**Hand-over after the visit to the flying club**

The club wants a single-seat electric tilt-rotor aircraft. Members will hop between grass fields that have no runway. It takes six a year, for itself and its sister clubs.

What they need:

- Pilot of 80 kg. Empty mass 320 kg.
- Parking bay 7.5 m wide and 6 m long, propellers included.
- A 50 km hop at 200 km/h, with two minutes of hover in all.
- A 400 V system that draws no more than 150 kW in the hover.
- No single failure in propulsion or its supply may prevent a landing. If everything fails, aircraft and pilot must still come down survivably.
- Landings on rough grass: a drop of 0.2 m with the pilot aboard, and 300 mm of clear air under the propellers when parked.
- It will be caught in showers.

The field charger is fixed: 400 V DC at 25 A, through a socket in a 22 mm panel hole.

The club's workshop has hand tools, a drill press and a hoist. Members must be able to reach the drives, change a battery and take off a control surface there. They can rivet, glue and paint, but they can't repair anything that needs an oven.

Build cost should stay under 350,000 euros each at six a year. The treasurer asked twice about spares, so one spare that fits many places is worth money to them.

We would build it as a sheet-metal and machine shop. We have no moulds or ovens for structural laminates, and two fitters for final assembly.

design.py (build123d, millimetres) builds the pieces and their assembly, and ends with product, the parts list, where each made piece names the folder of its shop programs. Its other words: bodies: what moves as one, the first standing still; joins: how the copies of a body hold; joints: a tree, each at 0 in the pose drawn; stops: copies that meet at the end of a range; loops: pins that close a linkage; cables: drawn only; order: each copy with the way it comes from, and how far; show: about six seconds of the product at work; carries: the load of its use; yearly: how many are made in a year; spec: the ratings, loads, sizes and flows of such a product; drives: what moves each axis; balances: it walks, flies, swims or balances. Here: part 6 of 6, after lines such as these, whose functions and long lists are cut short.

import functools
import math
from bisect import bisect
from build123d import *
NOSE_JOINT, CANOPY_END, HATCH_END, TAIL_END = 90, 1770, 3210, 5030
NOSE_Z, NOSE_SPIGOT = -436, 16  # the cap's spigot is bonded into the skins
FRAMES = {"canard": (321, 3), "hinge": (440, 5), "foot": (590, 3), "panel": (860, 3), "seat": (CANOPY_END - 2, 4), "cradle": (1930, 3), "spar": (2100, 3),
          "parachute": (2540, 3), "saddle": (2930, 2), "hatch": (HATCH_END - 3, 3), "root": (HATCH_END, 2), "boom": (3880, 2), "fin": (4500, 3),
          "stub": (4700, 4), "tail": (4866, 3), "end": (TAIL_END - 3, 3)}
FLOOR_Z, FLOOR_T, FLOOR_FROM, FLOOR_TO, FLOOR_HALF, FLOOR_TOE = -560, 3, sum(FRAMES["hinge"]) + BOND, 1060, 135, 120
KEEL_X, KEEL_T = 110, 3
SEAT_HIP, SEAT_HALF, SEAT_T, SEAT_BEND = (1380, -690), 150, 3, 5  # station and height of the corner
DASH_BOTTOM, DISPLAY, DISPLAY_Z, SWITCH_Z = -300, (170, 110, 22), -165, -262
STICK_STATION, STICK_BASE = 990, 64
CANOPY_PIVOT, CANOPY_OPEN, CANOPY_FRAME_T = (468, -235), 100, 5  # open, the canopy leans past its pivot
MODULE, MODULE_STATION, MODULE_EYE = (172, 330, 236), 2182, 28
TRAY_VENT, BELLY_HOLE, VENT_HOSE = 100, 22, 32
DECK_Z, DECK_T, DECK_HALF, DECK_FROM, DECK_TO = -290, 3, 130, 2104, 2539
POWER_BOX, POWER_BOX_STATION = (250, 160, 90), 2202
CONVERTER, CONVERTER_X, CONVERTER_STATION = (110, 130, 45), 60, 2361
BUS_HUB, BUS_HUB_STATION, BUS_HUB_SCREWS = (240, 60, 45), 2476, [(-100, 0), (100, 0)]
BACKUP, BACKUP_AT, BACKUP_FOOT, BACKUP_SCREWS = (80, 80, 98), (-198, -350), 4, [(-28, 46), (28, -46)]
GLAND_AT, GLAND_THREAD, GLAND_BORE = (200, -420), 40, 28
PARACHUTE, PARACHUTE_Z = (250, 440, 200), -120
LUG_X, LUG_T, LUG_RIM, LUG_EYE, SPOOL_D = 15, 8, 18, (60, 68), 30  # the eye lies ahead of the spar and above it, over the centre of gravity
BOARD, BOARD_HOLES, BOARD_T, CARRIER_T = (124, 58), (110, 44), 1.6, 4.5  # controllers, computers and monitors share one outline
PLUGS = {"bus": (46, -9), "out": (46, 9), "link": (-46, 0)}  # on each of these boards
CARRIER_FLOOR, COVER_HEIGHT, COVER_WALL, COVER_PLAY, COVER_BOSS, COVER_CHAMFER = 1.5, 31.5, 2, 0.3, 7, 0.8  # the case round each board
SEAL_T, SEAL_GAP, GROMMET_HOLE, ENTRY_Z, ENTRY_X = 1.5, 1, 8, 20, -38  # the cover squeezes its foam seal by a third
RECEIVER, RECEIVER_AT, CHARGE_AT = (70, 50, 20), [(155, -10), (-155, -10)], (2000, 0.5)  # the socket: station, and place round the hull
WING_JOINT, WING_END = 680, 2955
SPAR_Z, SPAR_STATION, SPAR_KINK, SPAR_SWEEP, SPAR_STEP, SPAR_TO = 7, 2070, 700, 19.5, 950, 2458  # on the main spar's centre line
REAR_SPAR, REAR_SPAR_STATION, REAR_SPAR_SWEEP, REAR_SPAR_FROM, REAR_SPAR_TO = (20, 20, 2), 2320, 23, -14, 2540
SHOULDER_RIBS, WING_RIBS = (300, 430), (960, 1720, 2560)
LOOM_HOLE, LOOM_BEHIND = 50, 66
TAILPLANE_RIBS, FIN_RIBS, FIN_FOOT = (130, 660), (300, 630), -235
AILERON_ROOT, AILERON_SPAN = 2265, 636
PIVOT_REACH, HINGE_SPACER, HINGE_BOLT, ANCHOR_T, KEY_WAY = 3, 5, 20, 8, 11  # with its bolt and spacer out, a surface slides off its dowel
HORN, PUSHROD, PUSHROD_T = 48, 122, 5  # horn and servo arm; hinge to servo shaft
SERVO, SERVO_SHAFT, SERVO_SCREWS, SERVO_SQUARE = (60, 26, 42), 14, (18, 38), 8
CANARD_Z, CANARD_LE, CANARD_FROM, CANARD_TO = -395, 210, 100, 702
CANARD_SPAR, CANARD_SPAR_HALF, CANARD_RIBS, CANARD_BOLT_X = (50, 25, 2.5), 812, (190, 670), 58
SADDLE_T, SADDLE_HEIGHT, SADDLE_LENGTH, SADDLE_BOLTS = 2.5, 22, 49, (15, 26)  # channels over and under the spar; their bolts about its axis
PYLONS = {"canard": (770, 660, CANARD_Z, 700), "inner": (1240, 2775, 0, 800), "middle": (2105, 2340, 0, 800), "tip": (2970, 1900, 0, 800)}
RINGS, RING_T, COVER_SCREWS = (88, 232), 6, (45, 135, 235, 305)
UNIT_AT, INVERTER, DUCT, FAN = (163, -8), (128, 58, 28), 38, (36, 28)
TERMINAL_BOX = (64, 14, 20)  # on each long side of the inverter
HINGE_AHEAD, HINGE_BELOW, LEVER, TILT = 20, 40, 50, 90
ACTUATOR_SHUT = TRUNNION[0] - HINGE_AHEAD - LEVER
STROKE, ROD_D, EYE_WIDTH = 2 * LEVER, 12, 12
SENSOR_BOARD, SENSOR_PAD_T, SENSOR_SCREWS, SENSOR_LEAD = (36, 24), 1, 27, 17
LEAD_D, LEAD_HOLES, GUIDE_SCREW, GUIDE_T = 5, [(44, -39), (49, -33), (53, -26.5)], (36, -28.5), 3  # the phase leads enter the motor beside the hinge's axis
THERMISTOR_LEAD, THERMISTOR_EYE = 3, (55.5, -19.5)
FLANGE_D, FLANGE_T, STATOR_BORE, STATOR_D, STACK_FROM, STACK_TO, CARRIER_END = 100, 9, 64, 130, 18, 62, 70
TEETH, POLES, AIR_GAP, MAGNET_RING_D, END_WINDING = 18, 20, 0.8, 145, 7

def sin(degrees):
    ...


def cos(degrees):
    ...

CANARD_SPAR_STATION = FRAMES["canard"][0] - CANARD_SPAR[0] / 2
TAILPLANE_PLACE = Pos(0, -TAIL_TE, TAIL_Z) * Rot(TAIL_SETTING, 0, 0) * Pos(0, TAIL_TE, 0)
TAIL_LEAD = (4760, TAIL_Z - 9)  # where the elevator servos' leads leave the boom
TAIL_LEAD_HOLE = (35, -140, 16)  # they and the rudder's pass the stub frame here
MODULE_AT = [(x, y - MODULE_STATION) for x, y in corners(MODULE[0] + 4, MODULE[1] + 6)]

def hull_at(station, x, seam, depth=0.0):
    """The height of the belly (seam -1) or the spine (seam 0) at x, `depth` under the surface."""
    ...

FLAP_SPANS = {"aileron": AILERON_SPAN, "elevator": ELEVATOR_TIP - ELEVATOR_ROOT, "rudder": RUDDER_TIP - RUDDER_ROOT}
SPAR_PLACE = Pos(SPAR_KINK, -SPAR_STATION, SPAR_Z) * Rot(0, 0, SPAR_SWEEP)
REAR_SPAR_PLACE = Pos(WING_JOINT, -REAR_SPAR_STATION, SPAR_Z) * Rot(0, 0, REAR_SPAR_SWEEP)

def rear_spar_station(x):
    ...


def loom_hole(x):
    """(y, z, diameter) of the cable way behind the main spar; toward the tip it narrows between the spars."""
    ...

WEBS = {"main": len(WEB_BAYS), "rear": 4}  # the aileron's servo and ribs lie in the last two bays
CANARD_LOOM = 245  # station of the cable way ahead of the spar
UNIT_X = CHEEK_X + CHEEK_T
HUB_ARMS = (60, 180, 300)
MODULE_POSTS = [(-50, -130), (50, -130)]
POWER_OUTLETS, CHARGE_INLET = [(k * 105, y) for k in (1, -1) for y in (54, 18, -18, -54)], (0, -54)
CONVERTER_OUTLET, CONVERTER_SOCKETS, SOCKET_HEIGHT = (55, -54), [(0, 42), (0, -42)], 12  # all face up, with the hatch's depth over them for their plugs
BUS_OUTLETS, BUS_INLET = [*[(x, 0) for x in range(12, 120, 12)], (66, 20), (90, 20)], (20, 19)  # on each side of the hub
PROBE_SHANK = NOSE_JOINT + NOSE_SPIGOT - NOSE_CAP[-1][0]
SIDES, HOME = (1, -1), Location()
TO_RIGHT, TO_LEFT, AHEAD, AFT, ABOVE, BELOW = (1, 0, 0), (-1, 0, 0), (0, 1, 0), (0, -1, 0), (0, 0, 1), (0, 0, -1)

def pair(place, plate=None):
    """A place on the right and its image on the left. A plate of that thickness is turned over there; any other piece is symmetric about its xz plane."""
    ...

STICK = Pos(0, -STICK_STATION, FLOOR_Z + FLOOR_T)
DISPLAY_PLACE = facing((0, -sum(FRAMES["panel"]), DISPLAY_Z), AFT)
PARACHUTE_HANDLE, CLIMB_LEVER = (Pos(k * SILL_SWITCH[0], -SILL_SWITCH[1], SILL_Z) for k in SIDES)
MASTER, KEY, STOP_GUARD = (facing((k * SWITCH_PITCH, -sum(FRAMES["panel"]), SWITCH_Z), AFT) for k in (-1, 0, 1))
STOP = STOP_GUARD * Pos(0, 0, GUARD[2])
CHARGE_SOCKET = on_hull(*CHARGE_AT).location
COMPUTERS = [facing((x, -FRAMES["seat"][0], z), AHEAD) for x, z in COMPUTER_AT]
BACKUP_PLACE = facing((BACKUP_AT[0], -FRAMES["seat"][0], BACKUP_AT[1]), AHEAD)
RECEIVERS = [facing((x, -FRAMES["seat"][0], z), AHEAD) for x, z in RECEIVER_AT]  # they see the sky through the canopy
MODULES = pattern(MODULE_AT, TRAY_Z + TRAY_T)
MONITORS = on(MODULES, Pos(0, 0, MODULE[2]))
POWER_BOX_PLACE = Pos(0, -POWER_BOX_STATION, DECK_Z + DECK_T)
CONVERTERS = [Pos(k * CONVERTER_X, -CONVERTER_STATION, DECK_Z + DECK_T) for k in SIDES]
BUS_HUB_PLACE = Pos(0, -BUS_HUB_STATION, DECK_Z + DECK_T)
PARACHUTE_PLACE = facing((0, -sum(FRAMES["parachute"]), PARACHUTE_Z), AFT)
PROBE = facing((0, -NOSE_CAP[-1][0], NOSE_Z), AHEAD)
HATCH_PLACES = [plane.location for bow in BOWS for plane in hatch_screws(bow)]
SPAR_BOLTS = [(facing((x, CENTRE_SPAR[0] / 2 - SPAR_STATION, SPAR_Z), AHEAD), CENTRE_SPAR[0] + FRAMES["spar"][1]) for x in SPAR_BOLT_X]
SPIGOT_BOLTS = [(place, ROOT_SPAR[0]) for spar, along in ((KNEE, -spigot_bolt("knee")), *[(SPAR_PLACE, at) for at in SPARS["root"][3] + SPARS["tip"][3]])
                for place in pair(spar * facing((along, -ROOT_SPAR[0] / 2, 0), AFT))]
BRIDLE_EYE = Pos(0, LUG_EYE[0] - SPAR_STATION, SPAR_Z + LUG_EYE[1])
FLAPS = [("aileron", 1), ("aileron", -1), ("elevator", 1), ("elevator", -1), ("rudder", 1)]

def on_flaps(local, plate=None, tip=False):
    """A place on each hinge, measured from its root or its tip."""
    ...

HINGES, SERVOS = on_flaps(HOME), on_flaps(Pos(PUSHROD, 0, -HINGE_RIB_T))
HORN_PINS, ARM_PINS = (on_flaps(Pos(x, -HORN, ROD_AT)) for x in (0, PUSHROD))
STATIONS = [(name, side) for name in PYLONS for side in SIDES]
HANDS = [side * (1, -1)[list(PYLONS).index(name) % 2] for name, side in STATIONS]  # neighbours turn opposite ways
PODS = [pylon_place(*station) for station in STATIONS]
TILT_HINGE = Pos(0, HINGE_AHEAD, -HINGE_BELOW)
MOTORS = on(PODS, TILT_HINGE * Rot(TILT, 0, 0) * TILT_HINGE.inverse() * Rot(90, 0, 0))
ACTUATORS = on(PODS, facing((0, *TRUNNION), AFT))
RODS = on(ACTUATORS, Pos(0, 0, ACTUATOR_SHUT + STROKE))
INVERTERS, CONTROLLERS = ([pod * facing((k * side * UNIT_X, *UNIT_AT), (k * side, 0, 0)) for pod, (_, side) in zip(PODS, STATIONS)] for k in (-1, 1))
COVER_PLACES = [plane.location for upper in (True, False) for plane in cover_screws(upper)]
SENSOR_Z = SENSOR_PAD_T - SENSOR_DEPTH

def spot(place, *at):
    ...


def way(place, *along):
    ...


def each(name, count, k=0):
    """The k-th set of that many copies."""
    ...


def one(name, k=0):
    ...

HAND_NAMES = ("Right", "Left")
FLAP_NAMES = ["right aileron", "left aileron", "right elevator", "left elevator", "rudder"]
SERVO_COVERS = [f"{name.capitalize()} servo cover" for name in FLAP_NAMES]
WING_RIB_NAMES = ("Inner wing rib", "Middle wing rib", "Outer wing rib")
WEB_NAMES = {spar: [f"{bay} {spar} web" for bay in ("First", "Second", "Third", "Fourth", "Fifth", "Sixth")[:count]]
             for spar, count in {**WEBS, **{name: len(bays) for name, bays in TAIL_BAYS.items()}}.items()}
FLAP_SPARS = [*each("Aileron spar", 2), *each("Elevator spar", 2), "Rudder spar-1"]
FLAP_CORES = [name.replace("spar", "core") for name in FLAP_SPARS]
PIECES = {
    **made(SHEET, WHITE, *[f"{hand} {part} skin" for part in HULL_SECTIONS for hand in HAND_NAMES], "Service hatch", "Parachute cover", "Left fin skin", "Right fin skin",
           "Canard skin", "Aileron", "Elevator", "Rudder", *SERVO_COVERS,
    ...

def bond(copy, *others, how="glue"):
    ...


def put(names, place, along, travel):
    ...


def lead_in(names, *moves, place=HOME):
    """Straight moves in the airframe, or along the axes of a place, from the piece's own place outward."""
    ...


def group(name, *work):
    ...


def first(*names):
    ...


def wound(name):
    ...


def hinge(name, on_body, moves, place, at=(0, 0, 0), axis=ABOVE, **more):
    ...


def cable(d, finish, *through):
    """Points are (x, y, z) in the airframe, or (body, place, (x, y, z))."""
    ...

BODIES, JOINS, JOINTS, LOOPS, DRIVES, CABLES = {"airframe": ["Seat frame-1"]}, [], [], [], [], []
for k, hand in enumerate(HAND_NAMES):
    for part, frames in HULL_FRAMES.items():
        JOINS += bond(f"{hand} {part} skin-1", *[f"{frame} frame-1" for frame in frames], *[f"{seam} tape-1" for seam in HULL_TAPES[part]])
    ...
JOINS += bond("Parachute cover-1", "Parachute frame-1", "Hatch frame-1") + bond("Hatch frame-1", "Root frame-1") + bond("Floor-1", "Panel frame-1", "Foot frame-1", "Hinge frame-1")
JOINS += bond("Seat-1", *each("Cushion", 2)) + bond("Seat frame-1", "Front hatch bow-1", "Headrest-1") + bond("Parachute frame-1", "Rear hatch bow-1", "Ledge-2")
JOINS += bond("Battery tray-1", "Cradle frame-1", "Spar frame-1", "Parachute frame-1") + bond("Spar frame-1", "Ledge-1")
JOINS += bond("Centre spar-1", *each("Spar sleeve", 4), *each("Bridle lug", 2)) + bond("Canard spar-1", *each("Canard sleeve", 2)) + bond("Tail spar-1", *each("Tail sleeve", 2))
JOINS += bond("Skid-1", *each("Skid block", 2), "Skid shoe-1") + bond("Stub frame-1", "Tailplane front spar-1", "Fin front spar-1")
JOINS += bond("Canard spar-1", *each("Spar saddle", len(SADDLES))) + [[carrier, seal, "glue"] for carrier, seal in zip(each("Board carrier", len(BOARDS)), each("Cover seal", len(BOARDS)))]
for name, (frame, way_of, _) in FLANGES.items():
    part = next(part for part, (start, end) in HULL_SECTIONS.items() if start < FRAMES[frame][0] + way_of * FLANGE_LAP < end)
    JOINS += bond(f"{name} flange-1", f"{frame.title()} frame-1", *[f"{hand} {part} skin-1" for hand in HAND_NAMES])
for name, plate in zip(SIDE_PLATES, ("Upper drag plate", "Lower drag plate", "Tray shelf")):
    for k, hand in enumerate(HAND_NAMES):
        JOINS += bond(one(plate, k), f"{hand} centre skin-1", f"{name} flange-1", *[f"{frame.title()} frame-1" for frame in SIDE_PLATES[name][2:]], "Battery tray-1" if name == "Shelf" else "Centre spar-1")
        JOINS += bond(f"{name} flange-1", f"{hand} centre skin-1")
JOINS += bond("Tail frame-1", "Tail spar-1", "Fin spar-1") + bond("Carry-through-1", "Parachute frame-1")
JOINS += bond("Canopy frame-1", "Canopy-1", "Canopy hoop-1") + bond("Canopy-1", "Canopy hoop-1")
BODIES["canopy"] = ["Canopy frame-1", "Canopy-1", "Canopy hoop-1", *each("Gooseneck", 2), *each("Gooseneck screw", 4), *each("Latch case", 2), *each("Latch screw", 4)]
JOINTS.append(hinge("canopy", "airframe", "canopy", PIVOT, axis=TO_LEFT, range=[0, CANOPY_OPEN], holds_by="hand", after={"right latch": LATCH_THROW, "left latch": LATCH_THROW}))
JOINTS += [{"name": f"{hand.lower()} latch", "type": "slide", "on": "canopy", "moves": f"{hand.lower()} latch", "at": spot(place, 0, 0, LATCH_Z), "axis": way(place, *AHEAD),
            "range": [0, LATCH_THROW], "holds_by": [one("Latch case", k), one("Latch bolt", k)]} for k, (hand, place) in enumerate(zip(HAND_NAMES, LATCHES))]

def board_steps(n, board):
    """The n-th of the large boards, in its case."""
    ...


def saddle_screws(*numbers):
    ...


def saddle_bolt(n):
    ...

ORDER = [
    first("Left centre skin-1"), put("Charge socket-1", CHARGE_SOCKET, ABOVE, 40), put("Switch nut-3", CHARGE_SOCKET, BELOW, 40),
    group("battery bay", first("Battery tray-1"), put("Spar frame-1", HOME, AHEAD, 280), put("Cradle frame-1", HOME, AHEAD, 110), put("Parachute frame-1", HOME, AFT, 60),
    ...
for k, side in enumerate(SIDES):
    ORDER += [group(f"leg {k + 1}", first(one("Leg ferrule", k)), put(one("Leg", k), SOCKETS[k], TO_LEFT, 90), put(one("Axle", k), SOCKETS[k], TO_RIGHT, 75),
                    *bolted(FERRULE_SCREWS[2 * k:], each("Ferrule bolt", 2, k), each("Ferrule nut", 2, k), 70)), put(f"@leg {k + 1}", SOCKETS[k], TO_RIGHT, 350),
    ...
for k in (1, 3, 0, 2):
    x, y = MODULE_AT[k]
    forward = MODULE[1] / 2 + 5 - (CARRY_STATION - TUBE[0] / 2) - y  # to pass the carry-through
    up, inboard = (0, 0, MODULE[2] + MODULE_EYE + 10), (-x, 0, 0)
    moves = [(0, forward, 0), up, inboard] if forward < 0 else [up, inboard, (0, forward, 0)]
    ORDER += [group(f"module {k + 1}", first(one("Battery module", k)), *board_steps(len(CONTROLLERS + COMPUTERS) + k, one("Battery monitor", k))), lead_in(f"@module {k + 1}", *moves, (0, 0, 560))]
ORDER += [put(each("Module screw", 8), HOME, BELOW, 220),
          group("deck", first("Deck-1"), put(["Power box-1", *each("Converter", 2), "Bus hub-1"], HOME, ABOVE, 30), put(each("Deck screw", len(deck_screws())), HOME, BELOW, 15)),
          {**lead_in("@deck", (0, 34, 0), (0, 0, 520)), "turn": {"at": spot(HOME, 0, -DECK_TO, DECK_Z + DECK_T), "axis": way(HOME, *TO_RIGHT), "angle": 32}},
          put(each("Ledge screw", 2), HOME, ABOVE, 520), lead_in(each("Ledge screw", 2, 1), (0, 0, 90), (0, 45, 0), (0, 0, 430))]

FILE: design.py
# ---- control surfaces
FLAP_COPIES = ["Aileron-1", "Aileron-2", "Elevator-1", "Elevator-2", "Rudder-1"]
SERVO_RIBS = [*each("Aileron servo rib", 2), *each("Elevator servo rib", 2), "Rudder servo rib-1"]
END_RIBS = [*each("Aileron end rib", 2), *each("Tailplane tip plate", 2), "Fin tip plate-1"]
FLAP_TRAVEL = [20, 20, 25, 25, 25]
HORN_PLACES = on_flaps(HOME, 0)
for k, (name, travel, place) in enumerate(zip(FLAP_NAMES, FLAP_TRAVEL, HORN_PLACES)):
    plugs, pivot, anchor = [one("Flap plug", k), one("Flap end plug", k)], one("Flap pivot", k), one("Hinge anchor", k)
    BODIES[name] = [FLAP_COPIES[k], FLAP_SPARS[k], FLAP_CORES[k], *plugs, pivot, anchor, *[one(piece, k) for piece in ("Horn", "Hinge bolt", "Hinge spacer", "Pushrod pin")]]
    BODIES[f"{name} arm"] = [one("Servo shaft", k), one("Servo arm", k), one("Arm screw", k), one("Pushrod pin", 5 + k)]
    BODIES[f"{name} rod"] = [one("Pushrod", k)]
    JOINS += bond(FLAP_COPIES[k], FLAP_SPARS[k], FLAP_CORES[k], *plugs) + bond(FLAP_SPARS[k], FLAP_CORES[k], anchor, *plugs) + bond(plugs[0], one("Horn", k))
    JOINS += bond(pivot, plugs[0], one("Horn", k), how="press") + bond(one("Servo shaft", k), one("Servo arm", k), how="press")
    JOINS += [[SERVO_RIBS[k], one("Flap bush", k), "press"], [END_RIBS[k], one("Flap bush", 5 + k), "press"]] + bond(one(SERVO_COVERS[k]), SERVO_RIBS[k])
    JOINTS += [hinge(name, "airframe", name, place, range=[-travel, travel]), hinge(f"{name} servo", "airframe", f"{name} arm", place, (PUSHROD, 0, 0), range=[-travel, travel]),
               hinge(f"{name} rod", f"{name} arm", f"{name} rod", ARM_PINS[k], (0, 0, 3), range=[-travel, travel])]
    LOOPS.append({"between": [f"{name} rod", name], "at": spot(HORN_PINS[k], 0, 0, 3), "axis": way(place, *ABOVE)})
    DRIVES.append({"joint": name, "by": [one("Servo case", k), one("Servo shaft", k)], "rated": 10, "peak": 16, "speed": 100, "brake": False})


def servo_rib_steps(k):
    place = HINGES[k]
    return group(f"{FLAP_NAMES[k]} servo", first(SERVO_RIBS[k]), put(one("Flap bush", k), place, ABOVE, 10), put([one("Servo case", k), one("Servo shaft", k)], place, BELOW, 20),
                 put([*each("Servo screw", 2, k), one("Servo arm", k)], place, ABOVE, 20), put(one("Arm screw", k), place, ABOVE, 15))


def end_rib_steps(k):
    """The rib with the outer bush."""
    name, place = f"{FLAP_NAMES[k]} end", HINGES[k]
    return [group(name, first(END_RIBS[k]), put(one("Flap bush", 5 + k), place, BELOW, 10)), put(f"@{name}", place, ABOVE, 12)]


def flap_steps(k):
    """A control surface goes on the finished panel, and comes off it: on its dowel, then the spacer and the hinge bolt, the servo's cover and the pushrod."""
    name, place, span = FLAP_NAMES[k], HINGES[k], FLAP_SPANS[FLAPS[k][0]]
    away = [(-60, 0, 0), (0, -150 * FLAPS[k][1], 0)] if FLAPS[k][0] == "aileron" else [(-130, 0, 0)]
    return [group(name, first(FLAP_COPIES[k]), put(FLAP_SPARS[k], place, ABOVE, span), put(FLAP_CORES[k], place, ABOVE, span), put(one("Hinge anchor", k), place, ABOVE, 20),
                  put(one("Flap plug", k), place, BELOW, 10), put(one("Flap end plug", k), place, ABOVE, 10), put(one("Horn", k), place, BELOW, 10), put(one("Flap pivot", k), place, BELOW, 25)),
            lead_in(f"@{name}", (0, 0, PIVOT_REACH + 1.5), *away, place=place), put(one("Hinge spacer", k), place, TO_LEFT, 110), put(one("Hinge bolt", k), place, ABOVE, 32),
            put(one(SERVO_COVERS[k]), place, (0, -FLAPS[k][1], 0), 60), put(one("Pushrod", k), place, ABOVE, 15), put([one("Pushrod pin", k), one("Pushrod pin", 5 + k)], place, ABOVE, 15)]


def spigot_steps(*bolts):
    return [put(one(name, len(SPAR_BOLTS) + n), SPIGOT_BOLTS[n][0], along, travel) for n in bolts for name, along, travel in (("Spar bolt", ABOVE, 85), ("Spar nut", BELOW, 25))]


def cheeks(k):
    """The inboard and the outboard cheek of station k."""
    name = STATIONS[k][0]
    return [one("Canard cheek", k), one("Canard cheek", k + 2)] if name == "canard" else [one(f"{name.title()} {face} cheek", k % 2) for face in ("inboard", "outboard")]


# ---- wing, canard and tail
for k, (hand, side) in enumerate(zip(HAND_NAMES, SIDES)):
    out, main, rear = (side, 0, 0), pair(SPAR_PLACE, 0)[k], pair(REAR_SPAR_PLACE, 0)[k]
    shoulder, wing, tail = ([f"{hand} {face} {panel} skin-1" for face in ("upper", "lower")] for panel in ("shoulder", "wing", "tailplane"))
    shoulder_ribs, tail_ribs = ([one(f"{which} {panel} rib", k) for which in ("Inner", "Outer")] for panel in ("shoulder", "tailplane"))
    ribs, canard_ribs = [one(name, k) for name in WING_RIB_NAMES], [one("Canard rib", k), one("Canard rib", 2 + k)]
    threaded = [ribs[0], *cheeks(2 + k), ribs[1], *cheeks(4 + k), ribs[2], *cheeks(6 + k)]
    knee, step = one("Knee spigot", k), one("Step spigot", k)
    webs, rear_webs = ([one(name, k) for name in WEB_NAMES[spar]] for spar in WEBS)
    web_steps = [lead_in(web, (0, -40, 0), (0, 0, 120)) for web in webs]
    tapes, cuffs = {seam: f"{hand} {seam} tape-1" for seam in ("shoulder", "joint", "wing", "tailplane", "shoulder root", "tailplane root")}, [f"{hand} canard cuff-1", one("Pylon cuff", k)]
    cores = {panel: [f"{hand} {face} {panel} core-1" for face in ("upper", "lower")] for panel in ("shoulder", "wing", "tailplane")}
    tail_webs, tip_rib, saddles, pod = [one(name, k) for name in WEB_NAMES["tailplane"]], one("Tailplane tip rib", k), each("Spar saddle", 2, 2 + k), f"{hand.lower()} canard cheeks"
    JOINS += [[*halves, "glue"] for halves in cores.values()] + bond(tapes["shoulder root"], f"{hand} centre skin-1", *shoulder) + bond(tapes["tailplane root"], f"{hand} boom skin-1", *tail)
    JOINS += bond(tip_rib, "Tail spar-1", END_RIBS[2 + k]) + [[cheek, saddle, "glue"] for cheek in cheeks(k) for saddle in saddles]
    JOINS += bond(one("Canard core", k), "Canard spar-1", one("Canard skin", k), *canard_ribs)
    JOINS += bond("Centre spar-1", *shoulder_ribs, one("Joint rib", k), knee) + bond("Carry-through-1", *shoulder_ribs)
    JOINS += bond(one("Root spar", k), knee, step, *threaded[:3], *webs[:3]) + bond(one("Tip spar", k), step, *threaded[3:], *webs[2:])
    JOINS += bond(one("Rear spar", k), one("Joint rib", k), *threaded, *rear_webs, SERVO_RIBS[k], END_RIBS[k])
    JOINS += bond("Canard spar-1", *canard_ribs, *cheeks(k)) + bond(one("Canard skin", k), *canard_ribs, *cuffs)
    JOINS += bond("Tail spar-1", *tail_ribs, SERVO_RIBS[2 + k], END_RIBS[2 + k]) + bond("Tailplane front spar-1", *tail_ribs, SERVO_RIBS[2 + k])
    for face in range(2):
        JOINS += bond(shoulder[face], *shoulder_ribs, one("Joint rib", k), tapes["shoulder"], tapes["joint"])
        JOINS += bond(wing[face], one("Joint rib", k), *threaded[:-1], *webs, *rear_webs, SERVO_RIBS[k], END_RIBS[k], tapes["wing"], tapes["joint"])
        JOINS += bond(tail[face], *tail_ribs, tip_rib, *tail_webs, SERVO_RIBS[2 + k], tapes["tailplane"])
        JOINS += bond(cores["shoulder"][face], shoulder[face], "Centre spar-1", "Carry-through-1", *shoulder_ribs, one("Joint rib", k))
        JOINS += bond(cores["wing"][face], wing[face], one("Root spar", k), one("Tip spar", k), one("Rear spar", k), one("Joint rib", k), *threaded[:-1])
        JOINS += bond(cores["tailplane"][face], tail[face], "Tail spar-1", *tail_ribs, tip_rib, SERVO_RIBS[2 + k])
    ORDER += [
        put(shoulder_ribs[0], HOME, out, 400), put(shoulder_ribs[1], HOME, out, 270), put(one("Joint rib", k), HOME, out, 20), put(knee, HOME, out, 170),
        put(one("Root spar", k), main, TO_RIGHT, 170), *spigot_steps(k, 2 + k), web_steps[0], put(threaded[0], main, TO_RIGHT, SPAR_STEP), web_steps[1],
        *[put(copy, main, TO_RIGHT, SPAR_STEP) for copy in threaded[1:3]], put(step, main, TO_RIGHT, 110), put(one("Tip spar", k), main, TO_RIGHT, 110), *spigot_steps(4 + k, 6 + k),
        web_steps[2], put(threaded[3], main, TO_RIGHT, SPAR_TO - SPAR_STEP), web_steps[3], *[put(copy, main, TO_RIGHT, SPAR_TO - SPAR_STEP) for copy in threaded[4:6]],
        web_steps[4], servo_rib_steps(k), put(f"@{FLAP_NAMES[k]} servo", HOME, ABOVE, 80), put(threaded[6], main, TO_RIGHT, 500), web_steps[5], *end_rib_steps(k),
        *[put(copy, main, TO_RIGHT, 140) for copy in threaded[7:]], put(one("Rear spar", k), rear, TO_RIGHT, REAR_SPAR_TO + 20), put(rear_webs, HOME, ABOVE, 120),
        *[put(half, HOME, along, 150) for panel in ("shoulder", "wing") for half, along in zip(cores[panel], (ABOVE, BELOW))],
        put(shoulder[0], HOME, ABOVE, 150), put(shoulder[1], HOME, (side, 0, -2), 150), put(wing[0], HOME, ABOVE, 150), put(wing[1], HOME, BELOW, 150),
        wound(tapes["joint"]), put([tapes["shoulder"], tapes["wing"]], HOME, AHEAD, 30), wound(tapes["shoulder root"]), *flap_steps(k),
        *[put(copy, HOME, out, 730) for copy in (canard_ribs[0], one("Canard core", k), canard_ribs[1], one("Canard skin", k), *cuffs)],
        group(pod, first(cheeks(k)[0]), put(saddles, HOME, out, 20), put(cheeks(k)[1], HOME, out, 20), *saddle_screws(*range(8 + 8 * k, 16 + 8 * k))), put(f"@{pod}", HOME, out, 100), *saddle_bolt(2 + k),
        put(tail_ribs[0], HOME, out, 1000), servo_rib_steps(2 + k), put(f"@{FLAP_NAMES[2 + k]} servo", HOME, out, 900), put(tail_ribs[1], HOME, out, 450), put(tip_rib, HOME, out, 20),
        *end_rib_steps(2 + k), put(tail_webs, TAILPLANE_PLACE, ABOVE, 80), *[put(half, TAILPLANE_PLACE, along, 150) for halves in (cores["tailplane"], tail) for half, along in zip(halves, (ABOVE, BELOW))],
        wound(tapes["tailplane"]), wound(tapes["tailplane root"]), put(one("Tip cap", k), HOME, out, 20), *flap_steps(2 + k),
    ]
FIN_PARTS, FIN_WEBS = ["Lower fin rib-1", "Upper fin rib-1", SERVO_RIBS[4], "Fin tip rib-1"], [one(name) for name in WEB_NAMES["fin"]]
JOINS += bond("Fin spar-1", *FIN_PARTS, END_RIBS[4]) + bond("Fin front spar-1", *FIN_PARTS[:3]) + bond(FIN_PARTS[3], END_RIBS[4]) + bond("Left fin core-1", "Right fin core-1")
for hand in HAND_NAMES:
    JOINS += bond(f"{hand} fin skin-1", *FIN_PARTS, *FIN_WEBS, "Fin tape-1") + bond(f"{hand} fin core-1", f"{hand} fin skin-1", "Fin spar-1", *FIN_PARTS)
    JOINS += bond("Fin root tape-1", f"{hand} fin skin-1", f"{hand} boom skin-1")
JOINS += [[one("Tip cap", k), END_RIBS[2 + k], "glue"] for k in range(3)]
ORDER += [servo_rib_steps(4), put("@rudder servo", HOME, ABOVE, 1050), put(FIN_PARTS[0], HOME, ABOVE, 700), put(FIN_PARTS[1], HOME, ABOVE, 400), put(FIN_PARTS[3], HOME, ABOVE, 20),
          *end_rib_steps(4), put(FIN_WEBS, HOME, TO_RIGHT, 80), *[put(f"{hand} fin {layer}-1", HOME, (side, 0, 0), 100) for layer in ("core", "skin") for hand, side in zip(HAND_NAMES, SIDES)],
          wound("Fin tape-1"), wound("Fin root tape-1"), put("Tip cap-3", HOME, ABOVE, 20), *flap_steps(4)]

# ---- pylons, motors and propellers
STATION_NAMES = [f"{HAND_NAMES[side < 0].lower()} {name}" for name, side in STATIONS]
for k, (name, pod, motor, (kind, side)) in enumerate(zip(STATION_NAMES, PODS, MOTORS, STATIONS)):
    blades = each("Right-hand blade" if HANDS[k] > 0 else "Left-hand blade", 3, HANDS[:k].count(HANDS[k]))
    hinge_bearings, motor_bearings = ([list(rings) for rings in zip(each(f"{where} inner ring", 2, k), each(f"{where} outer ring", 2, k))] for where in ("Hinge", "Motor"))
    halves, rings, pins, clips = [f"{name.capitalize()} pylon {half}-1" for half in ("top", "bottom")], *(each(piece, 2, k) for piece in ("Pylon ring", "Hinge pin", "Circlip"))
    mount, carrier, shaft, bell = (one(piece, k) for piece in ("Motor mount", "Stator carrier", "Motor shaft", "Bell"))
    stator, actuator = [one("Stator stack", k), one("Stator winding", k)], [one("Actuator case", k), one("Actuator rod", k)]
    webs = [one("Pylon web", k)] + (each("Pylon web", 2, len(PODS) // 2 + k - 2) if kind != "canard" else [])
    BODIES[f"{name} motor"] = [mount, carrier, *stator, one("Lever pin", k), one("Sensor pad", k), one("Angle sensor", k), *each("Sensor screw", 2, k), *each("Motor screw", 4, k),
                               *each("Hinge outer ring", 2, k), *each("Motor outer ring", 2, k), one("Lead guide", k), one("Guide screw", k), one("Lead seal", k)]
    hoops, sleeves = each("Root hoop", 2, k), each("Blade sleeve", 6, k)
    BODIES[f"{name} rotor"] = [shaft, bell, *blades, *[one(piece, k) for piece in ("Bearing spacer", "Shaft nut", "Sensor magnet", "Magnet ring", "Hub plate", "Spinner")], *each("Motor inner ring", 2, k),
                               *hoops, *sleeves, *each("Propeller bolt", 6, k), *each("Spinner screw", 3, k)]
    BODIES[f"{name} actuator"], BODIES[f"{name} rod"] = actuator[:1], actuator[1:]
    for cheek in cheeks(k):
        JOINS += bond(cheek, *rings, *webs)
    for n, blade in enumerate(blades):
        JOINS += bond(blade, *hoops, sleeves[2 * n - 1], sleeves[2 * n])
    JOINS += [[pin, clip, "snap"] for pin, clip in zip(pins, clips)] + bond(carrier, stator[0]) + bond(bell, one("Magnet ring", k)) + bond(shaft, one("Sensor magnet", k))
    JOINS += bond(mount, *each("Hinge outer ring", 2, k), one("Lead seal", k), how="press") + bond(carrier, *each("Motor outer ring", 2, k), how="press") + bond(shaft, *each("Motor inner ring", 2, k), how="press")
    JOINTS += [hinge(f"{name} tilt", "airframe", f"{name} motor", pod * TILT_HINGE, axis=TO_LEFT, range=[0, TILT]),
               hinge(f"{name} propeller", f"{name} motor", f"{name} rotor", motor, (0, 0, CARRIER_END / 2), (0, 0, HANDS[k])),
               hinge(f"{name} trunnion", "airframe", f"{name} actuator", ACTUATORS[k], axis=TO_LEFT, range=[0, 4.5]),
               {"name": f"{name} stroke", "type": "slide", "on": f"{name} actuator", "moves": f"{name} rod", "at": spot(ACTUATORS[k], 0, 0, ACTUATOR_SHUT - 30), "axis": way(pod, *AHEAD), "range": [0, STROKE]}]
    LOOPS.append({"between": [f"{name} rod", f"{name} motor"], "at": spot(RODS[k]), "axis": way(pod, *TO_LEFT)})
    # The actuator's 2 kN act on a lever that is nowhere shorter than at the ends of its travel.
    DRIVES += [{"joint": f"{name} tilt", "by": actuator, "rated": 2 * LEVER, "peak": 2.4 * LEVER, "speed": 15, "brake": True},
               {"joint": f"{name} propeller", "by": [stator[0], one("Magnet ring", k)], "rated": 45, "peak": 62, "speed": 5500 * 6, "brake": False}]
    ORDER += [
        *[put(web, pod, along, 60) for web, along in zip(webs, (BELOW, BELOW, ABOVE))],
        put(actuator, pod, ABOVE, 100), put(pins[1], pod, (side, 0, 0), 80), put(clips[1], pod, (-side, 0, 0), 10), put(rings[1], pod, AFT, 300),
        put([one("Inverter", k), one("Inverter fan", k)], INVERTERS[k], ABOVE, 30), put(each("Inverter screw", 4, k), INVERTERS[k], ABOVE, 90),
        *board_steps(k, one("Tilt controller", k)), put(rings[0], pod, AFT, 150),
        group(f"{name} motor", first(carrier), put(motor_bearings[0], motor, BELOW, 15), put(one("Bearing spacer", k), motor, ABOVE, 70), put(motor_bearings[1], motor, ABOVE, 15),
              put(stator, motor, ABOVE, 70), put(shaft, motor, ABOVE, 90), put(one("Shaft nut", k), motor, BELOW, 12), put(one("Sensor magnet", k), motor, BELOW, 8),
              group(f"{name} bell", first(bell), put(one("Magnet ring", k), motor, BELOW, 65)), put(f"@{name} bell", motor, ABOVE, 145),
              group(f"{name} mount", first(mount), put(hinge_bearings[0], motor, TO_RIGHT, 12), put(hinge_bearings[1], motor, TO_LEFT, 12), put(one("Sensor pad", k), motor, ABOVE, 20),
                    put(one("Lead seal", k), motor, ABOVE, 30), put(one("Angle sensor", k), motor, ABOVE, 20), put(each("Sensor screw", 2, k), motor, ABOVE, 25)), put(f"@{name} mount", motor, BELOW, 20), put(each("Motor screw", 4, k), motor, BELOW, 20),
              put(one("Lead guide", k), motor, BELOW, 15), put(one("Guide screw", k), motor, BELOW, 15)),
        lead_in(f"@{name} motor", (0, 0, -40), (0, -70, -70)),
        put(each("Hinge shim", 2, k), pod, ABOVE, 100), put(pins[0], pod, (side, 0, 0), 80), put(clips[0], pod, (-side, 0, 0), 10), put(one("Lever pin", k), pod, TO_RIGHT, 45),
        put(halves[0], pod, ABOVE, 100), put(halves[1], pod, (0, 1, -3), 100), *[put(screw, pod * place, ABOVE, 12) for screw, place in zip(each("Pylon screw", 8, k), COVER_PLACES)],
        group(f"{name} propeller", first(hoops[0]), put(blades, motor, ABOVE, 20), put([hoops[1], *sleeves], motor, ABOVE, 55)), put(f"@{name} propeller", motor, ABOVE, 60),
        put(one("Hub plate", k), motor, ABOVE, 20), put(each("Propeller bolt", 6, k), motor, ABOVE, 75), put(one("Spinner", k), motor, ABOVE, 70),
        *[put(screw, motor * Rot(0, 0, a), TO_RIGHT, 15) for screw, a in zip(each("Spinner screw", 3, k), HUB_ARMS)],
    ]
for k, hand in enumerate(HAND_NAMES):
    JOINS += bond(f"{hand} canard pylon top-1", one("Pylon band", k), one("Pylon patch", k)) + bond(f"{hand} canard pylon bottom-1", one("Pylon band", k))
    ORDER += [wound(one("Pylon band", k)), put(one("Pylon patch", k), HOME, ABOVE, 60)]
ORDER += [lead_in("Backup battery-1", (0, 40, 0), (0, 0, 650)), lead_in(each("Backup screw", 2), (0, 120, 0), (0, 0, 650)),
          put("Canopy frame-1", HOME, ABOVE, 400), lead_in(each("Gooseneck screw", 4), (0, 0, -30), (0, -100, 0), (0, 0, 450)), put([*each("Latch case", 2), *each("Latch bolt", 2)], HOME, AHEAD, 30),
          *[lead_in(each("Latch screw", 2, k), (0, 0, -15), (-50 * side, 0, 0), (0, 0, 450)) for k, side in enumerate(SIDES)], put("Canopy hoop-1", HOME, ABOVE, 350),
          put("Canopy-1", HOME, ABOVE, 400), put("Parachute cover-1", HOME, ABOVE, 60), put("Service hatch-1", HOME, ABOVE, 60),
          *[put(screw, place, ABOVE, 12) for screw, place in zip(each("Hatch screw", 8), HATCH_PLACES)]]


# ---- cables
# They pass frames and ribs in edge strip, are tied to them, and end in keyed plugs; shields and cases are bonded to the airframe
HIGH, LOW = "orange rubber", "black rubber"
PLUG_TOP = CARRIER_T + BOARD_T + 6
DECK_TOP = DECK_Z + DECK_T
TERMINALS = [UNIT_AT[0] + k * TERMINAL_BOX[0] / 2 for k in (-1, 1)]  # the rear and front ends of the inverter's terminal boxes


def fixed(place, *points):
    return [("airframe", place, point) for point in points]


def mirrored(side, *points):
    return [(side * x, y, z) for x, y, z in points]


def plug(place, name):
    return ("airframe", place, (*PLUGS[name], PLUG_TOP))


def hub_outlet(side, lane):
    """Up out of one of the hub's sockets, and over to the side of the bay."""
    (x, y), top = BUS_OUTLETS[lane], DECK_TOP + BUS_HUB[2]
    return mirrored(side, (x, y - BUS_HUB_STATION, top + 8), (x, y - BUS_HUB_STATION, top + 40), (x + 14, y - BUS_HUB_STATION, top + 125 - 7 * lane),
                    (DECK_HALF + 25, 5 * lane - BUS_HUB_STATION, top + 125 - 7 * lane))


def arch(start, end):
    """From one socket that faces up to another, over the length of their plugs."""
    a, b = ((place * Pos(*at)).position for place, at in (start, end))
    plugged = max(a.Z, b.Z) + 45
    return [tuple(p) for p in (a, (a.X, a.Y, plugged), ((a.X + b.X) / 2, (a.Y + b.Y) / 2, plugged + 30), (b.X, b.Y, plugged), b)]


def over_plug(place, name):
    """Up from a board's plug, through the grommet over it."""
    return [plug(place, name), *fixed(place, (*PLUGS[name], COVER_HEIGHT), (*PLUGS[name], COVER_HEIGHT + 10))]


def box_side(side, ahead, up):
    """From a socket in the power box's side, with slack to unplug it from the hatch."""
    return fixed(POWER_BOX_PLACE, *mirrored(side, (POWER_BOX[0] / 2, ahead, up), (POWER_BOX[0] / 2 + 30, ahead, up)))


def wing_run(side, lane, x):
    """Out of the fuselage and through the ribs' loom holes as far as span x; the tip's cables rise over the aileron's servo."""
    cheek = PYLONS["middle"][0] + UNIT_X
    lanes = dict.fromkeys((215, 260, *SHOULDER_RIBS, WING_JOINT, *WING_RIBS, PYLONS["inner"][0], cheek - 2 * UNIT_X, x), lane)
    if x > AILERON_ROOT:
        lanes |= {cheek + by: (ahead - lane[1] / 2, up + lane[1] / 4) for by, ahead, up in ((0, 9, 15), (20, 15, 24), (60, 17, 25))}
    holes = [(at, *loom_hole(at), *lanes[at]) for at in sorted(lanes) if at <= x]
    return mirrored(side, *[(at, y + dy * d / LOOM_HOLE, z + dz * d / LOOM_HOLE) for at, y, z, d, dy, dz in holes])


GLAND_LANES = [(0, 8.5), (-9, 2), (9, 2), (-7, -7), (7, -7), (0, -1), (0, -10)]


def firewall_run(side, lane):
    """From the spar frame, beside the packs and through a gland into the cockpit."""
    (x, z), (across, up) = GLAND_AT, GLAND_LANES[lane]
    return mirrored(side, (178 + across, -FRAMES["spar"][0], up - 200), (x + across, -1900, up - 340), *[(x + across, -station, z + up) for station in (1815, 1720)])


def canard_run(side, lane, station):
    """Down behind the seat, through a keel beam, and forward under seat and floor."""
    drop, x = 16 * lane, PYLONS["canard"][0] - 14 * lane
    below = [(185, 1680, -500), (165, 1660, -610), (KEEL_X, 1650, -650), (75, 1590, -690), (58, SEAT_HIP[0], -730), (54, 1170, -690), (52, FRAMES["panel"][0], -632),
             (44, FRAMES["foot"][0], -614), (36, FRAMES["hinge"][0], -584), (36, 380, -545), (36, FRAMES["canard"][0], -505), (36, station + 10, -465)]
    inside = [(at, -station, CANARD_Z) for at in (105, *CANARD_RIBS, PYLONS["canard"][0] - UNIT_X - 8)]
    return firewall_run(side, lane) + mirrored(side, *[(across - drop, -s, z) for across, s, z in below], (62, -station, CANARD_Z - 14), *inside,
                                               (x, -station - 6, CANARD_Z - 20), (x, SADDLE_LENGTH / 2 - CANARD_SPAR_STATION, CANARD_Z - 37), (x, -CANARD_SPAR_STATION - 20, CANARD_Z - 37))


def panel_run(side, lane, switch, drop):
    """Along the cockpit's side, and from ahead into a switch on the panel."""
    return [*firewall_run(side, lane), *mirrored(side, (215, -1600, -400 - drop), (240, -1400, -340 - drop), (172, -FRAMES["panel"][0], -312 - drop), (140, -780 + drop, -290)),
            *fixed(switch, (side * 30, -14, -95 - drop), (side * 6, -4, -75), (side * 5, -4, -45))]

for k, (name, pod, motor, (kind, side)) in enumerate(zip(STATION_NAMES, PODS, MOTORS, STATIONS)):
    rank, inverter, controller, body = k // 2, INVERTERS[k], CONTROLLERS[k], f"{name} motor"
    outlet = POWER_BOX_PLACE * Pos(*POWER_OUTLETS[rank + 4 * (side < 0)], POWER_BOX[2] + 12)
    power, bus = fixed(outlet, (0, 0, 0), (side * 8, 5, 35)), hub_outlet(side, 8 - rank)
    if kind == "canard":
        power += canard_run(side, 0, CANARD_LOOM - 6)
        bus += mirrored(side, (178, -POWER_BOX_STATION, -215)) + canard_run(side, 1, CANARD_LOOM + 7)
    else:
        x, station = PYLONS[kind][:2]
        lane = (0, -13, 13, 0)[rank]
        power += wing_run(side, (lane, -9), x - UNIT_X + 8)
        bus += mirrored(side, (180, -POWER_BOX_STATION - 20, -130 + lane)) + wing_run(side, (lane, 9), x - UNIT_X + 14)
        for run, across in ((power, -side), (bus, side)):
            run += fixed(pod, (7 * across, station - rear_spar_station(x) + 22, -12), (8 * across, station - rear_spar_station(x), -13), (9 * across, 500, -14), (10 * across, 400, -28))
    power += fixed(pod, *mirrored(-side, (16, 330, -31), (35, 292, -31), (48, 264, -36), (49, 240, -42), (49, 226, -44), (49, TERMINALS[1], -44)))
    entry = {name: fixed(controller, *[(x, PLUGS[name][1], ENTRY_Z) for x in (78, 54)]) + [plug(controller, name)] for name in ("bus", "out")}
    bus += fixed(pod, *mirrored(side, (16, 335, -35), (35, 300, -36), (52, 270, -28))) + entry["bus"]
    CABLES += [cable(10, HIGH, *power), cable(5, LOW, *bus),
               cable(4, LOW, *entry["out"][::-1], *fixed(pod, *mirrored(side, (50, 262, -12), (35, 276, -27), (14, 262, -29))), (f"{name} actuator", ACTUATORS[k], (0, -23, 56))),
               # the link to the inverter crosses over the cheeks, ahead of all that the mount sweeps
               cable(4, LOW, plug(controller, "link"), *fixed(controller, (ENTRY_X, side * 20, ENTRY_Z), (ENTRY_X, side * 42, ENTRY_Z)),
                     *fixed(pod, *mirrored(side, (46, 127, 51), (25, 132, 62), (-25, 142, 62), (-45, 148, 52), (-48, 150, 35)))),
               cable(3, LOW, *fixed(pod, *mirrored(-side, (48, TERMINALS[0], 28), (48, 116, 27), (48, 102, 17), (46, RINGS[0], 12), (44, 62, -12), (43, 32, -27))),
                     *[(body, motor, at) for at in mirrored(-side, (43, -22, -30), (42, 10, -34), (14, 16, -36), (0, SENSOR_LEAD, -24), (0, SENSOR_LEAD, -16), (0, SENSOR_BOARD[1] / 2, SENSOR_Z + BOARD_T))])]
    # the phase leads and the thermistors' cross on the hinge's axis, where they bend on a radius of 20 and their length hardly changes
    leads = [(LEAD_D, HIGH, eye, (43.5 + 5.5 * n, -43.5), eye[0] + 2) for n, eye in enumerate(LEAD_HOLES)] + [(THERMISTOR_LEAD, LOW, THERMISTOR_EYE, (49, -39), THERMISTOR_EYE[0] + 4)]
    CABLES += [cable(d, finish, *fixed(pod, *mirrored(-side, (across, TERMINALS[0], z), (across, RINGS[0], z), (at_hinge, 2 * HINGE_AHEAD, -HINGE_BELOW))),
                     *[(body, motor, (-x * side, y, height)) for height in (-8, 0, STACK_FROM - END_WINDING)]) for d, finish, (x, y), (across, z), at_hinge in leads]
for k, side in enumerate(SIDES):
    through_stub = [(TAIL_LEAD_HOLE[0], -station, TAIL_LEAD_HOLE[1] - 3) for station in (4680, 4720)]
    tail_run = mirrored(side, (178, -FRAMES["parachute"][0], -150), (165, -2950, -190), (70, -HATCH_END, -240), (30, -FRAMES["boom"][0], -230), (16, -FRAMES["fin"][0], -158), *through_stub)
    computer, converter = COMPUTERS[k], CONVERTERS[k]
    CABLES += [
        cable(4, LOW, *hub_outlet(side, 2), *mirrored(side, (186, -POWER_BOX_STATION - 20, -100)), *wing_run(side, (7, 1), PYLONS["middle"][0] + UNIT_X), *fixed(SERVOS[k], (20, 0, -SERVO[2]))),
        cable(4, LOW, *hub_outlet(side, 0), *tail_run, *mirrored(side, (30, 12 - TAIL_LEAD[0], TAIL_LEAD[1] + 8), (54, -TAIL_LEAD[0], TAIL_LEAD[1]), (TAILPLANE_RIBS[0], -TAIL_LEAD[0], TAIL_LEAD[1])),
              *fixed(SERVOS[2 + k], (30, 0, -SERVO[2] - 22), (30, 0, -SERVO[2]))),
        cable(6, HIGH, *arch((POWER_BOX_PLACE, (side * CONVERTER_OUTLET[0], CONVERTER_OUTLET[1], POWER_BOX[2] + SOCKET_HEIGHT)), (converter, (*CONVERTER_SOCKETS[0], CONVERTER[2] + SOCKET_HEIGHT)))),
        cable(8, LOW, *arch((converter, (*CONVERTER_SOCKETS[1], CONVERTER[2] + SOCKET_HEIGHT)), (BUS_HUB_PLACE, (side * BUS_INLET[0], BUS_INLET[1], BUS_HUB[2] + SOCKET_HEIGHT)))),
        cable(4, LOW, *over_plug(computer, "out"), *mirrored(side, (190, -1712, -190), (160, -1745, -70)), *fixed(RECEIVERS[k], (0, RECEIVER[1] / 2, 12))),
        cable(4, LOW, *over_plug(computer, "link"), *mirrored(side, (175, -1655, -300), (170, -1620, -480), (135, -1520, -655), (60, -1490, -680), (10, -1380, -725), (4, -1080, -650),
                                                              (4, -STICK_STATION - 3, FLOOR_Z - 30)), *fixed(STICK, (4 * side, -3, 0))),
        # each channel goes on from the stick to the climb lever
        cable(4, LOW, *fixed(STICK, (4 * side, 3, 0), (4 * side, 3, -30)), *[(x, 4 * side - s, z) for x, s, z in ((-60, 955, -620), (-KEEL_X, 950, -625), (-170, 970, -585), (-218, 1060, -450))],
              *fixed(CLIMB_LEVER, (-25, 10 + 4 * side, -140), (0, 4 * side, -80), (0, 4 * side, -45))),
        # one lane on each side: hub to power box; power box to the stop button, and on to the key; hub to the master switch
        cable(5, LOW, *hub_outlet(side, (9, 1)[k]), *box_side(side, -25, 70)[::-1]),
        cable(4, LOW, *box_side(side, 0, 70), *panel_run(side, 5, STOP, 0)),
        cable(4, LOW, *fixed(STOP, (0, 2 + 3 * side, -45), (-10, 6 + 3 * side, -75)), *fixed(KEY, (10, 6 + 3 * side, -75), (0, 2 + 3 * side, -45))),
        cable(4, LOW, *hub_outlet(side, 10), *panel_run(side, (6, 4)[k], MASTER, 8)),
    ]
for computer, side, outlet, lane in zip(COMPUTERS, (1, -1, 1), (3, 3, 4), (2, 2, 3)):
    CABLES.append(cable(5, LOW, *hub_outlet(side, outlet), *firewall_run(side, lane), *mirrored(side, (208, -1655, -405)),
                        *fixed(computer, (10, PLUGS["bus"][1], 118), (30, PLUGS["bus"][1], 75)), *over_plug(computer, "bus")[::-1]))
CABLES += [cable(4, LOW, *hub_outlet(1, 1), (172, -FRAMES["parachute"][0], -135), (158, -2950, -175), (40, -HATCH_END, -220), (0, -FRAMES["boom"][0], -210), (8, -FRAMES["fin"][0], -140),
                 *[(TAIL_LEAD_HOLE[0], -station, TAIL_LEAD_HOLE[1] + 3) for station in (4680, 4720)], *fixed(SERVOS[4], (30, 0, -SERVO[2] - 40), (30, 0, -SERVO[2]))),
           cable(4, LOW, *fixed(STOP, (6, 4, -45), (20, 4, -80)), (150, -800, -290), (172, -FRAMES["panel"][0], -304), (205, -1000, -300), *fixed(PARACHUTE_HANDLE, (10, 40, -110), (0, 5, -45))),
           cable(6, LOW, *hub_outlet(-1, 4), *firewall_run(-1, 3), (-190, -1700, -415), *fixed(BACKUP_PLACE, (8, BACKUP[1] / 2, 80))),
           cable(4, LOW, *over_plug(COMPUTERS[2], "link"), (200, -1640, -335), (235, -1400, -325), (162, -FRAMES["panel"][0], -308), (125, -800, -260),
                 (30, -790, DISPLAY_Z), *fixed(DISPLAY_PLACE, (0, 0, -20), (0, 0, 0))),
           cable(4, LOW, *fixed(DISPLAY_PLACE, (-8, 0, 0), (-8, 0, -25)), (-90, -790, -190), (-145, -700, -215), (-135, -560, -290), (-112, -FRAMES["hinge"][0], -342),
                 (-40, -FRAMES["canard"][0], -318), (-10, -230, -350), (0, -170, NOSE_Z + 8), *fixed(PROBE, (0, 0, -PROBE_SHANK - 14))),
           cable(8, HIGH, *fixed(CHARGE_SOCKET, (0, 0, -35), (0, 0, -60)), (-200, -2020, -200), (-140, -FRAMES["spar"][0], -140), (-55, -2250, -130),
                 *fixed(POWER_BOX_PLACE, (*CHARGE_INLET, POWER_BOX[2] + 50), (*CHARGE_INLET, POWER_BOX[2] + 12))),
           # the handle's steel pull cable, in its sheath, fires the rocket with no electric power
           cable(6, "red rubber", *fixed(PARACHUTE_PLACE, (0, 0, 0), (0, 0, -60)), (140, -2330, -90), *firewall_run(1, 4), (225, -1400, -410), *fixed(PARACHUTE_HANDLE, (0, -80, -200), (0, 0, -110), (0, 0, -45))),
           # the bridle lies loose in the frames' open notches, and its sewn eye goes round the spool
           cable(12, "yellow fabric", *fixed(PARACHUTE_PLACE, (0, PARACHUTE[2] / 2, 60)), (0, -2590, 45), (0, -FRAMES["parachute"][0], 75), (0, -FRAMES["spar"][0], 85),
                 *fixed(BRIDLE_EYE, *[(0, (SPOOL_D / 2 + 6) * cos(a), (SPOOL_D / 2 + 6) * sin(a)) for a in range(120, -150, -30)], (0, -70, 4)))]
for module, monitor, (x, y) in zip(MODULES, MONITORS, MODULE_AT):
    side, front = math.copysign(1, x), y > -MODULE_STATION
    beside = side * (DECK_HALF + 22)
    for pole, ahead in zip(MODULE_POSTS, (60, 35) if front else (-35, -60)):
        CABLES.append(cable(10, HIGH, *fixed(module, (*pole, MODULE[2] + 10), (*pole, MODULE[2] + 42)), (beside, ahead - POWER_BOX_STATION, DECK_Z - 25), *box_side(side, ahead, 25)[::-1]))
    CABLES += [cable(4, LOW, *over_plug(monitor, "bus"), *fixed(monitor, (side * 25 + PLUGS["bus"][0], 2 * PLUGS["bus"][1], 50)), (beside, 100 - POWER_BOX_STATION, DECK_Z - 42) if front else (beside + side * 14, -80 - POWER_BOX_STATION, DECK_Z - 28),
                     *box_side(side, 10 if front else -10, 40)[::-1]),
               # to the pack's cell monitors, and to its contactors' coils
               *[cable(4, LOW, *over_plug(monitor, name), *fixed(monitor, *[(k * across, PLUGS[name][1], z) for across, z in ((61, 53), (76, 40), (76, 0))])) for name, k in (("link", -1), ("out", 1))],
               cable(VENT_HOSE, "dark grey rubber", *fixed(module, (0, 0, 10)), (x, y, hull_at(-y, abs(x), -1)))]  # a pack that vents blows overboard

SPIN, CRUISE = [f"{name} propeller" for name in STATION_NAMES], [f"{name} tilt" for name in STATION_NAMES]


def flying(turns, tilt, deflection=0):
    return {**dict.fromkeys(SPIN, 360 * turns), **dict.fromkeys(CRUISE, tilt), **dict.fromkeys(FLAP_NAMES, deflection)}


product = {
    "name": "Single-seat electric tilt-rotor aircraft",
    "yearly": 6,
    "pieces": PIECES,
    "bodies": BODIES,
    "joins": JOINS,
    "joints": JOINTS,
    "stops": [{"joint": "canopy", "at": 0, "between": ["Canopy frame-1", "Sill-1"]}, {"joint": "canopy", "at": CANOPY_OPEN, "between": ["Gooseneck-1", "Hinge frame-1"]}],
    "loops": LOOPS,
    "drives": DRIVES,
    "balances": True,
    # 400 V (346 V nominal), 690 A peak, isolated from the airframe: four packs in parallel, 20.7 kWh, each with its own fuse, contactors and pair of 35 mm2 leads, all for 250 A;
    #   each gives 120 A in the hover, which is kept to two minutes at a time, and any three land the aircraft. From the power box (a contactor and precharge for each pack,
    #   one 100 A fuse a branch) a shielded 2 x 8 mm2 PTFE pair (10 across) runs to each inverter, 55 A in the hover and 98 A peak; three 8 mm2 phase leads, the thermistors' lead
    #   and the angle sensor's lead cross each tilt hinge. The charge socket has a fused branch of 25 A, which is dead until a plug closes its interlock.
    # 28 V, 15 A, and 37 A while all rotors tilt: two converters of 28 A, fed through diodes from all four packs ahead of the power box's contactors, and the backup battery
    #   (15 minutes) are diode-ORed in the bus hub. From it a fused cable with 28 V and CAN runs to each tilt controller, 3.6 A, which drives its actuator's motor, brake and
    #   encoder and passes the bus on to the inverter and its fan; to each servo, 1 A; to each of the three flight computers; and one from each lane to the power box, for its contactors
    #   and the four battery monitors. Each monitor reads its pack by one short lead, and pulses its contactors' coils, 1 A, by another. Two computers each pass the bus on to a receiver
    #   and to one channel of the stick (pitch, roll, yaw) and the climb lever (climb, and tilt by its rocker), and the third to the display and the probe.
    # 5 V, 20 mA: each inverter, for its angle sensor.
    # All contactors latch, and each has its own driver: no lost lead, fuse or lane opens one.
    # The master switch wakes the hub from the backup battery, and the monitors then close the packs. Turned off, it opens the packs and then the hub's disconnects, and nothing draws current.
    # The key arms the power box's contactors. Key and master switch are ignored while two of the three computers report flight.
    # The guarded stop button, or the parachute's handle, cuts all eight inverters by closing a contact in each lane. Both lanes must close, so no single open or shorted lead stops a rotor;
    #   each lane is monitored, and a fault in either forbids arming.
    "cables": CABLES,
    "order": ORDER,
    "show": [{"move": flying(2, 0), "seconds": 1, "steady": True}, {"move": flying(6, TILT), "seconds": 2, "steady": True},
             {"move": flying(7.5, TILT, 18), "seconds": 0.7, "steady": True}, {"move": flying(9, TILT, -18), "seconds": 0.8, "steady": True},
             {"move": flying(12, 0), "seconds": 1.5, "steady": True}],
    "carries": [{"on": ["Seat-1"], "newtons": 800}],
    "spec": {"grams": 320000, "volts": 400, "watts": 150000},
}
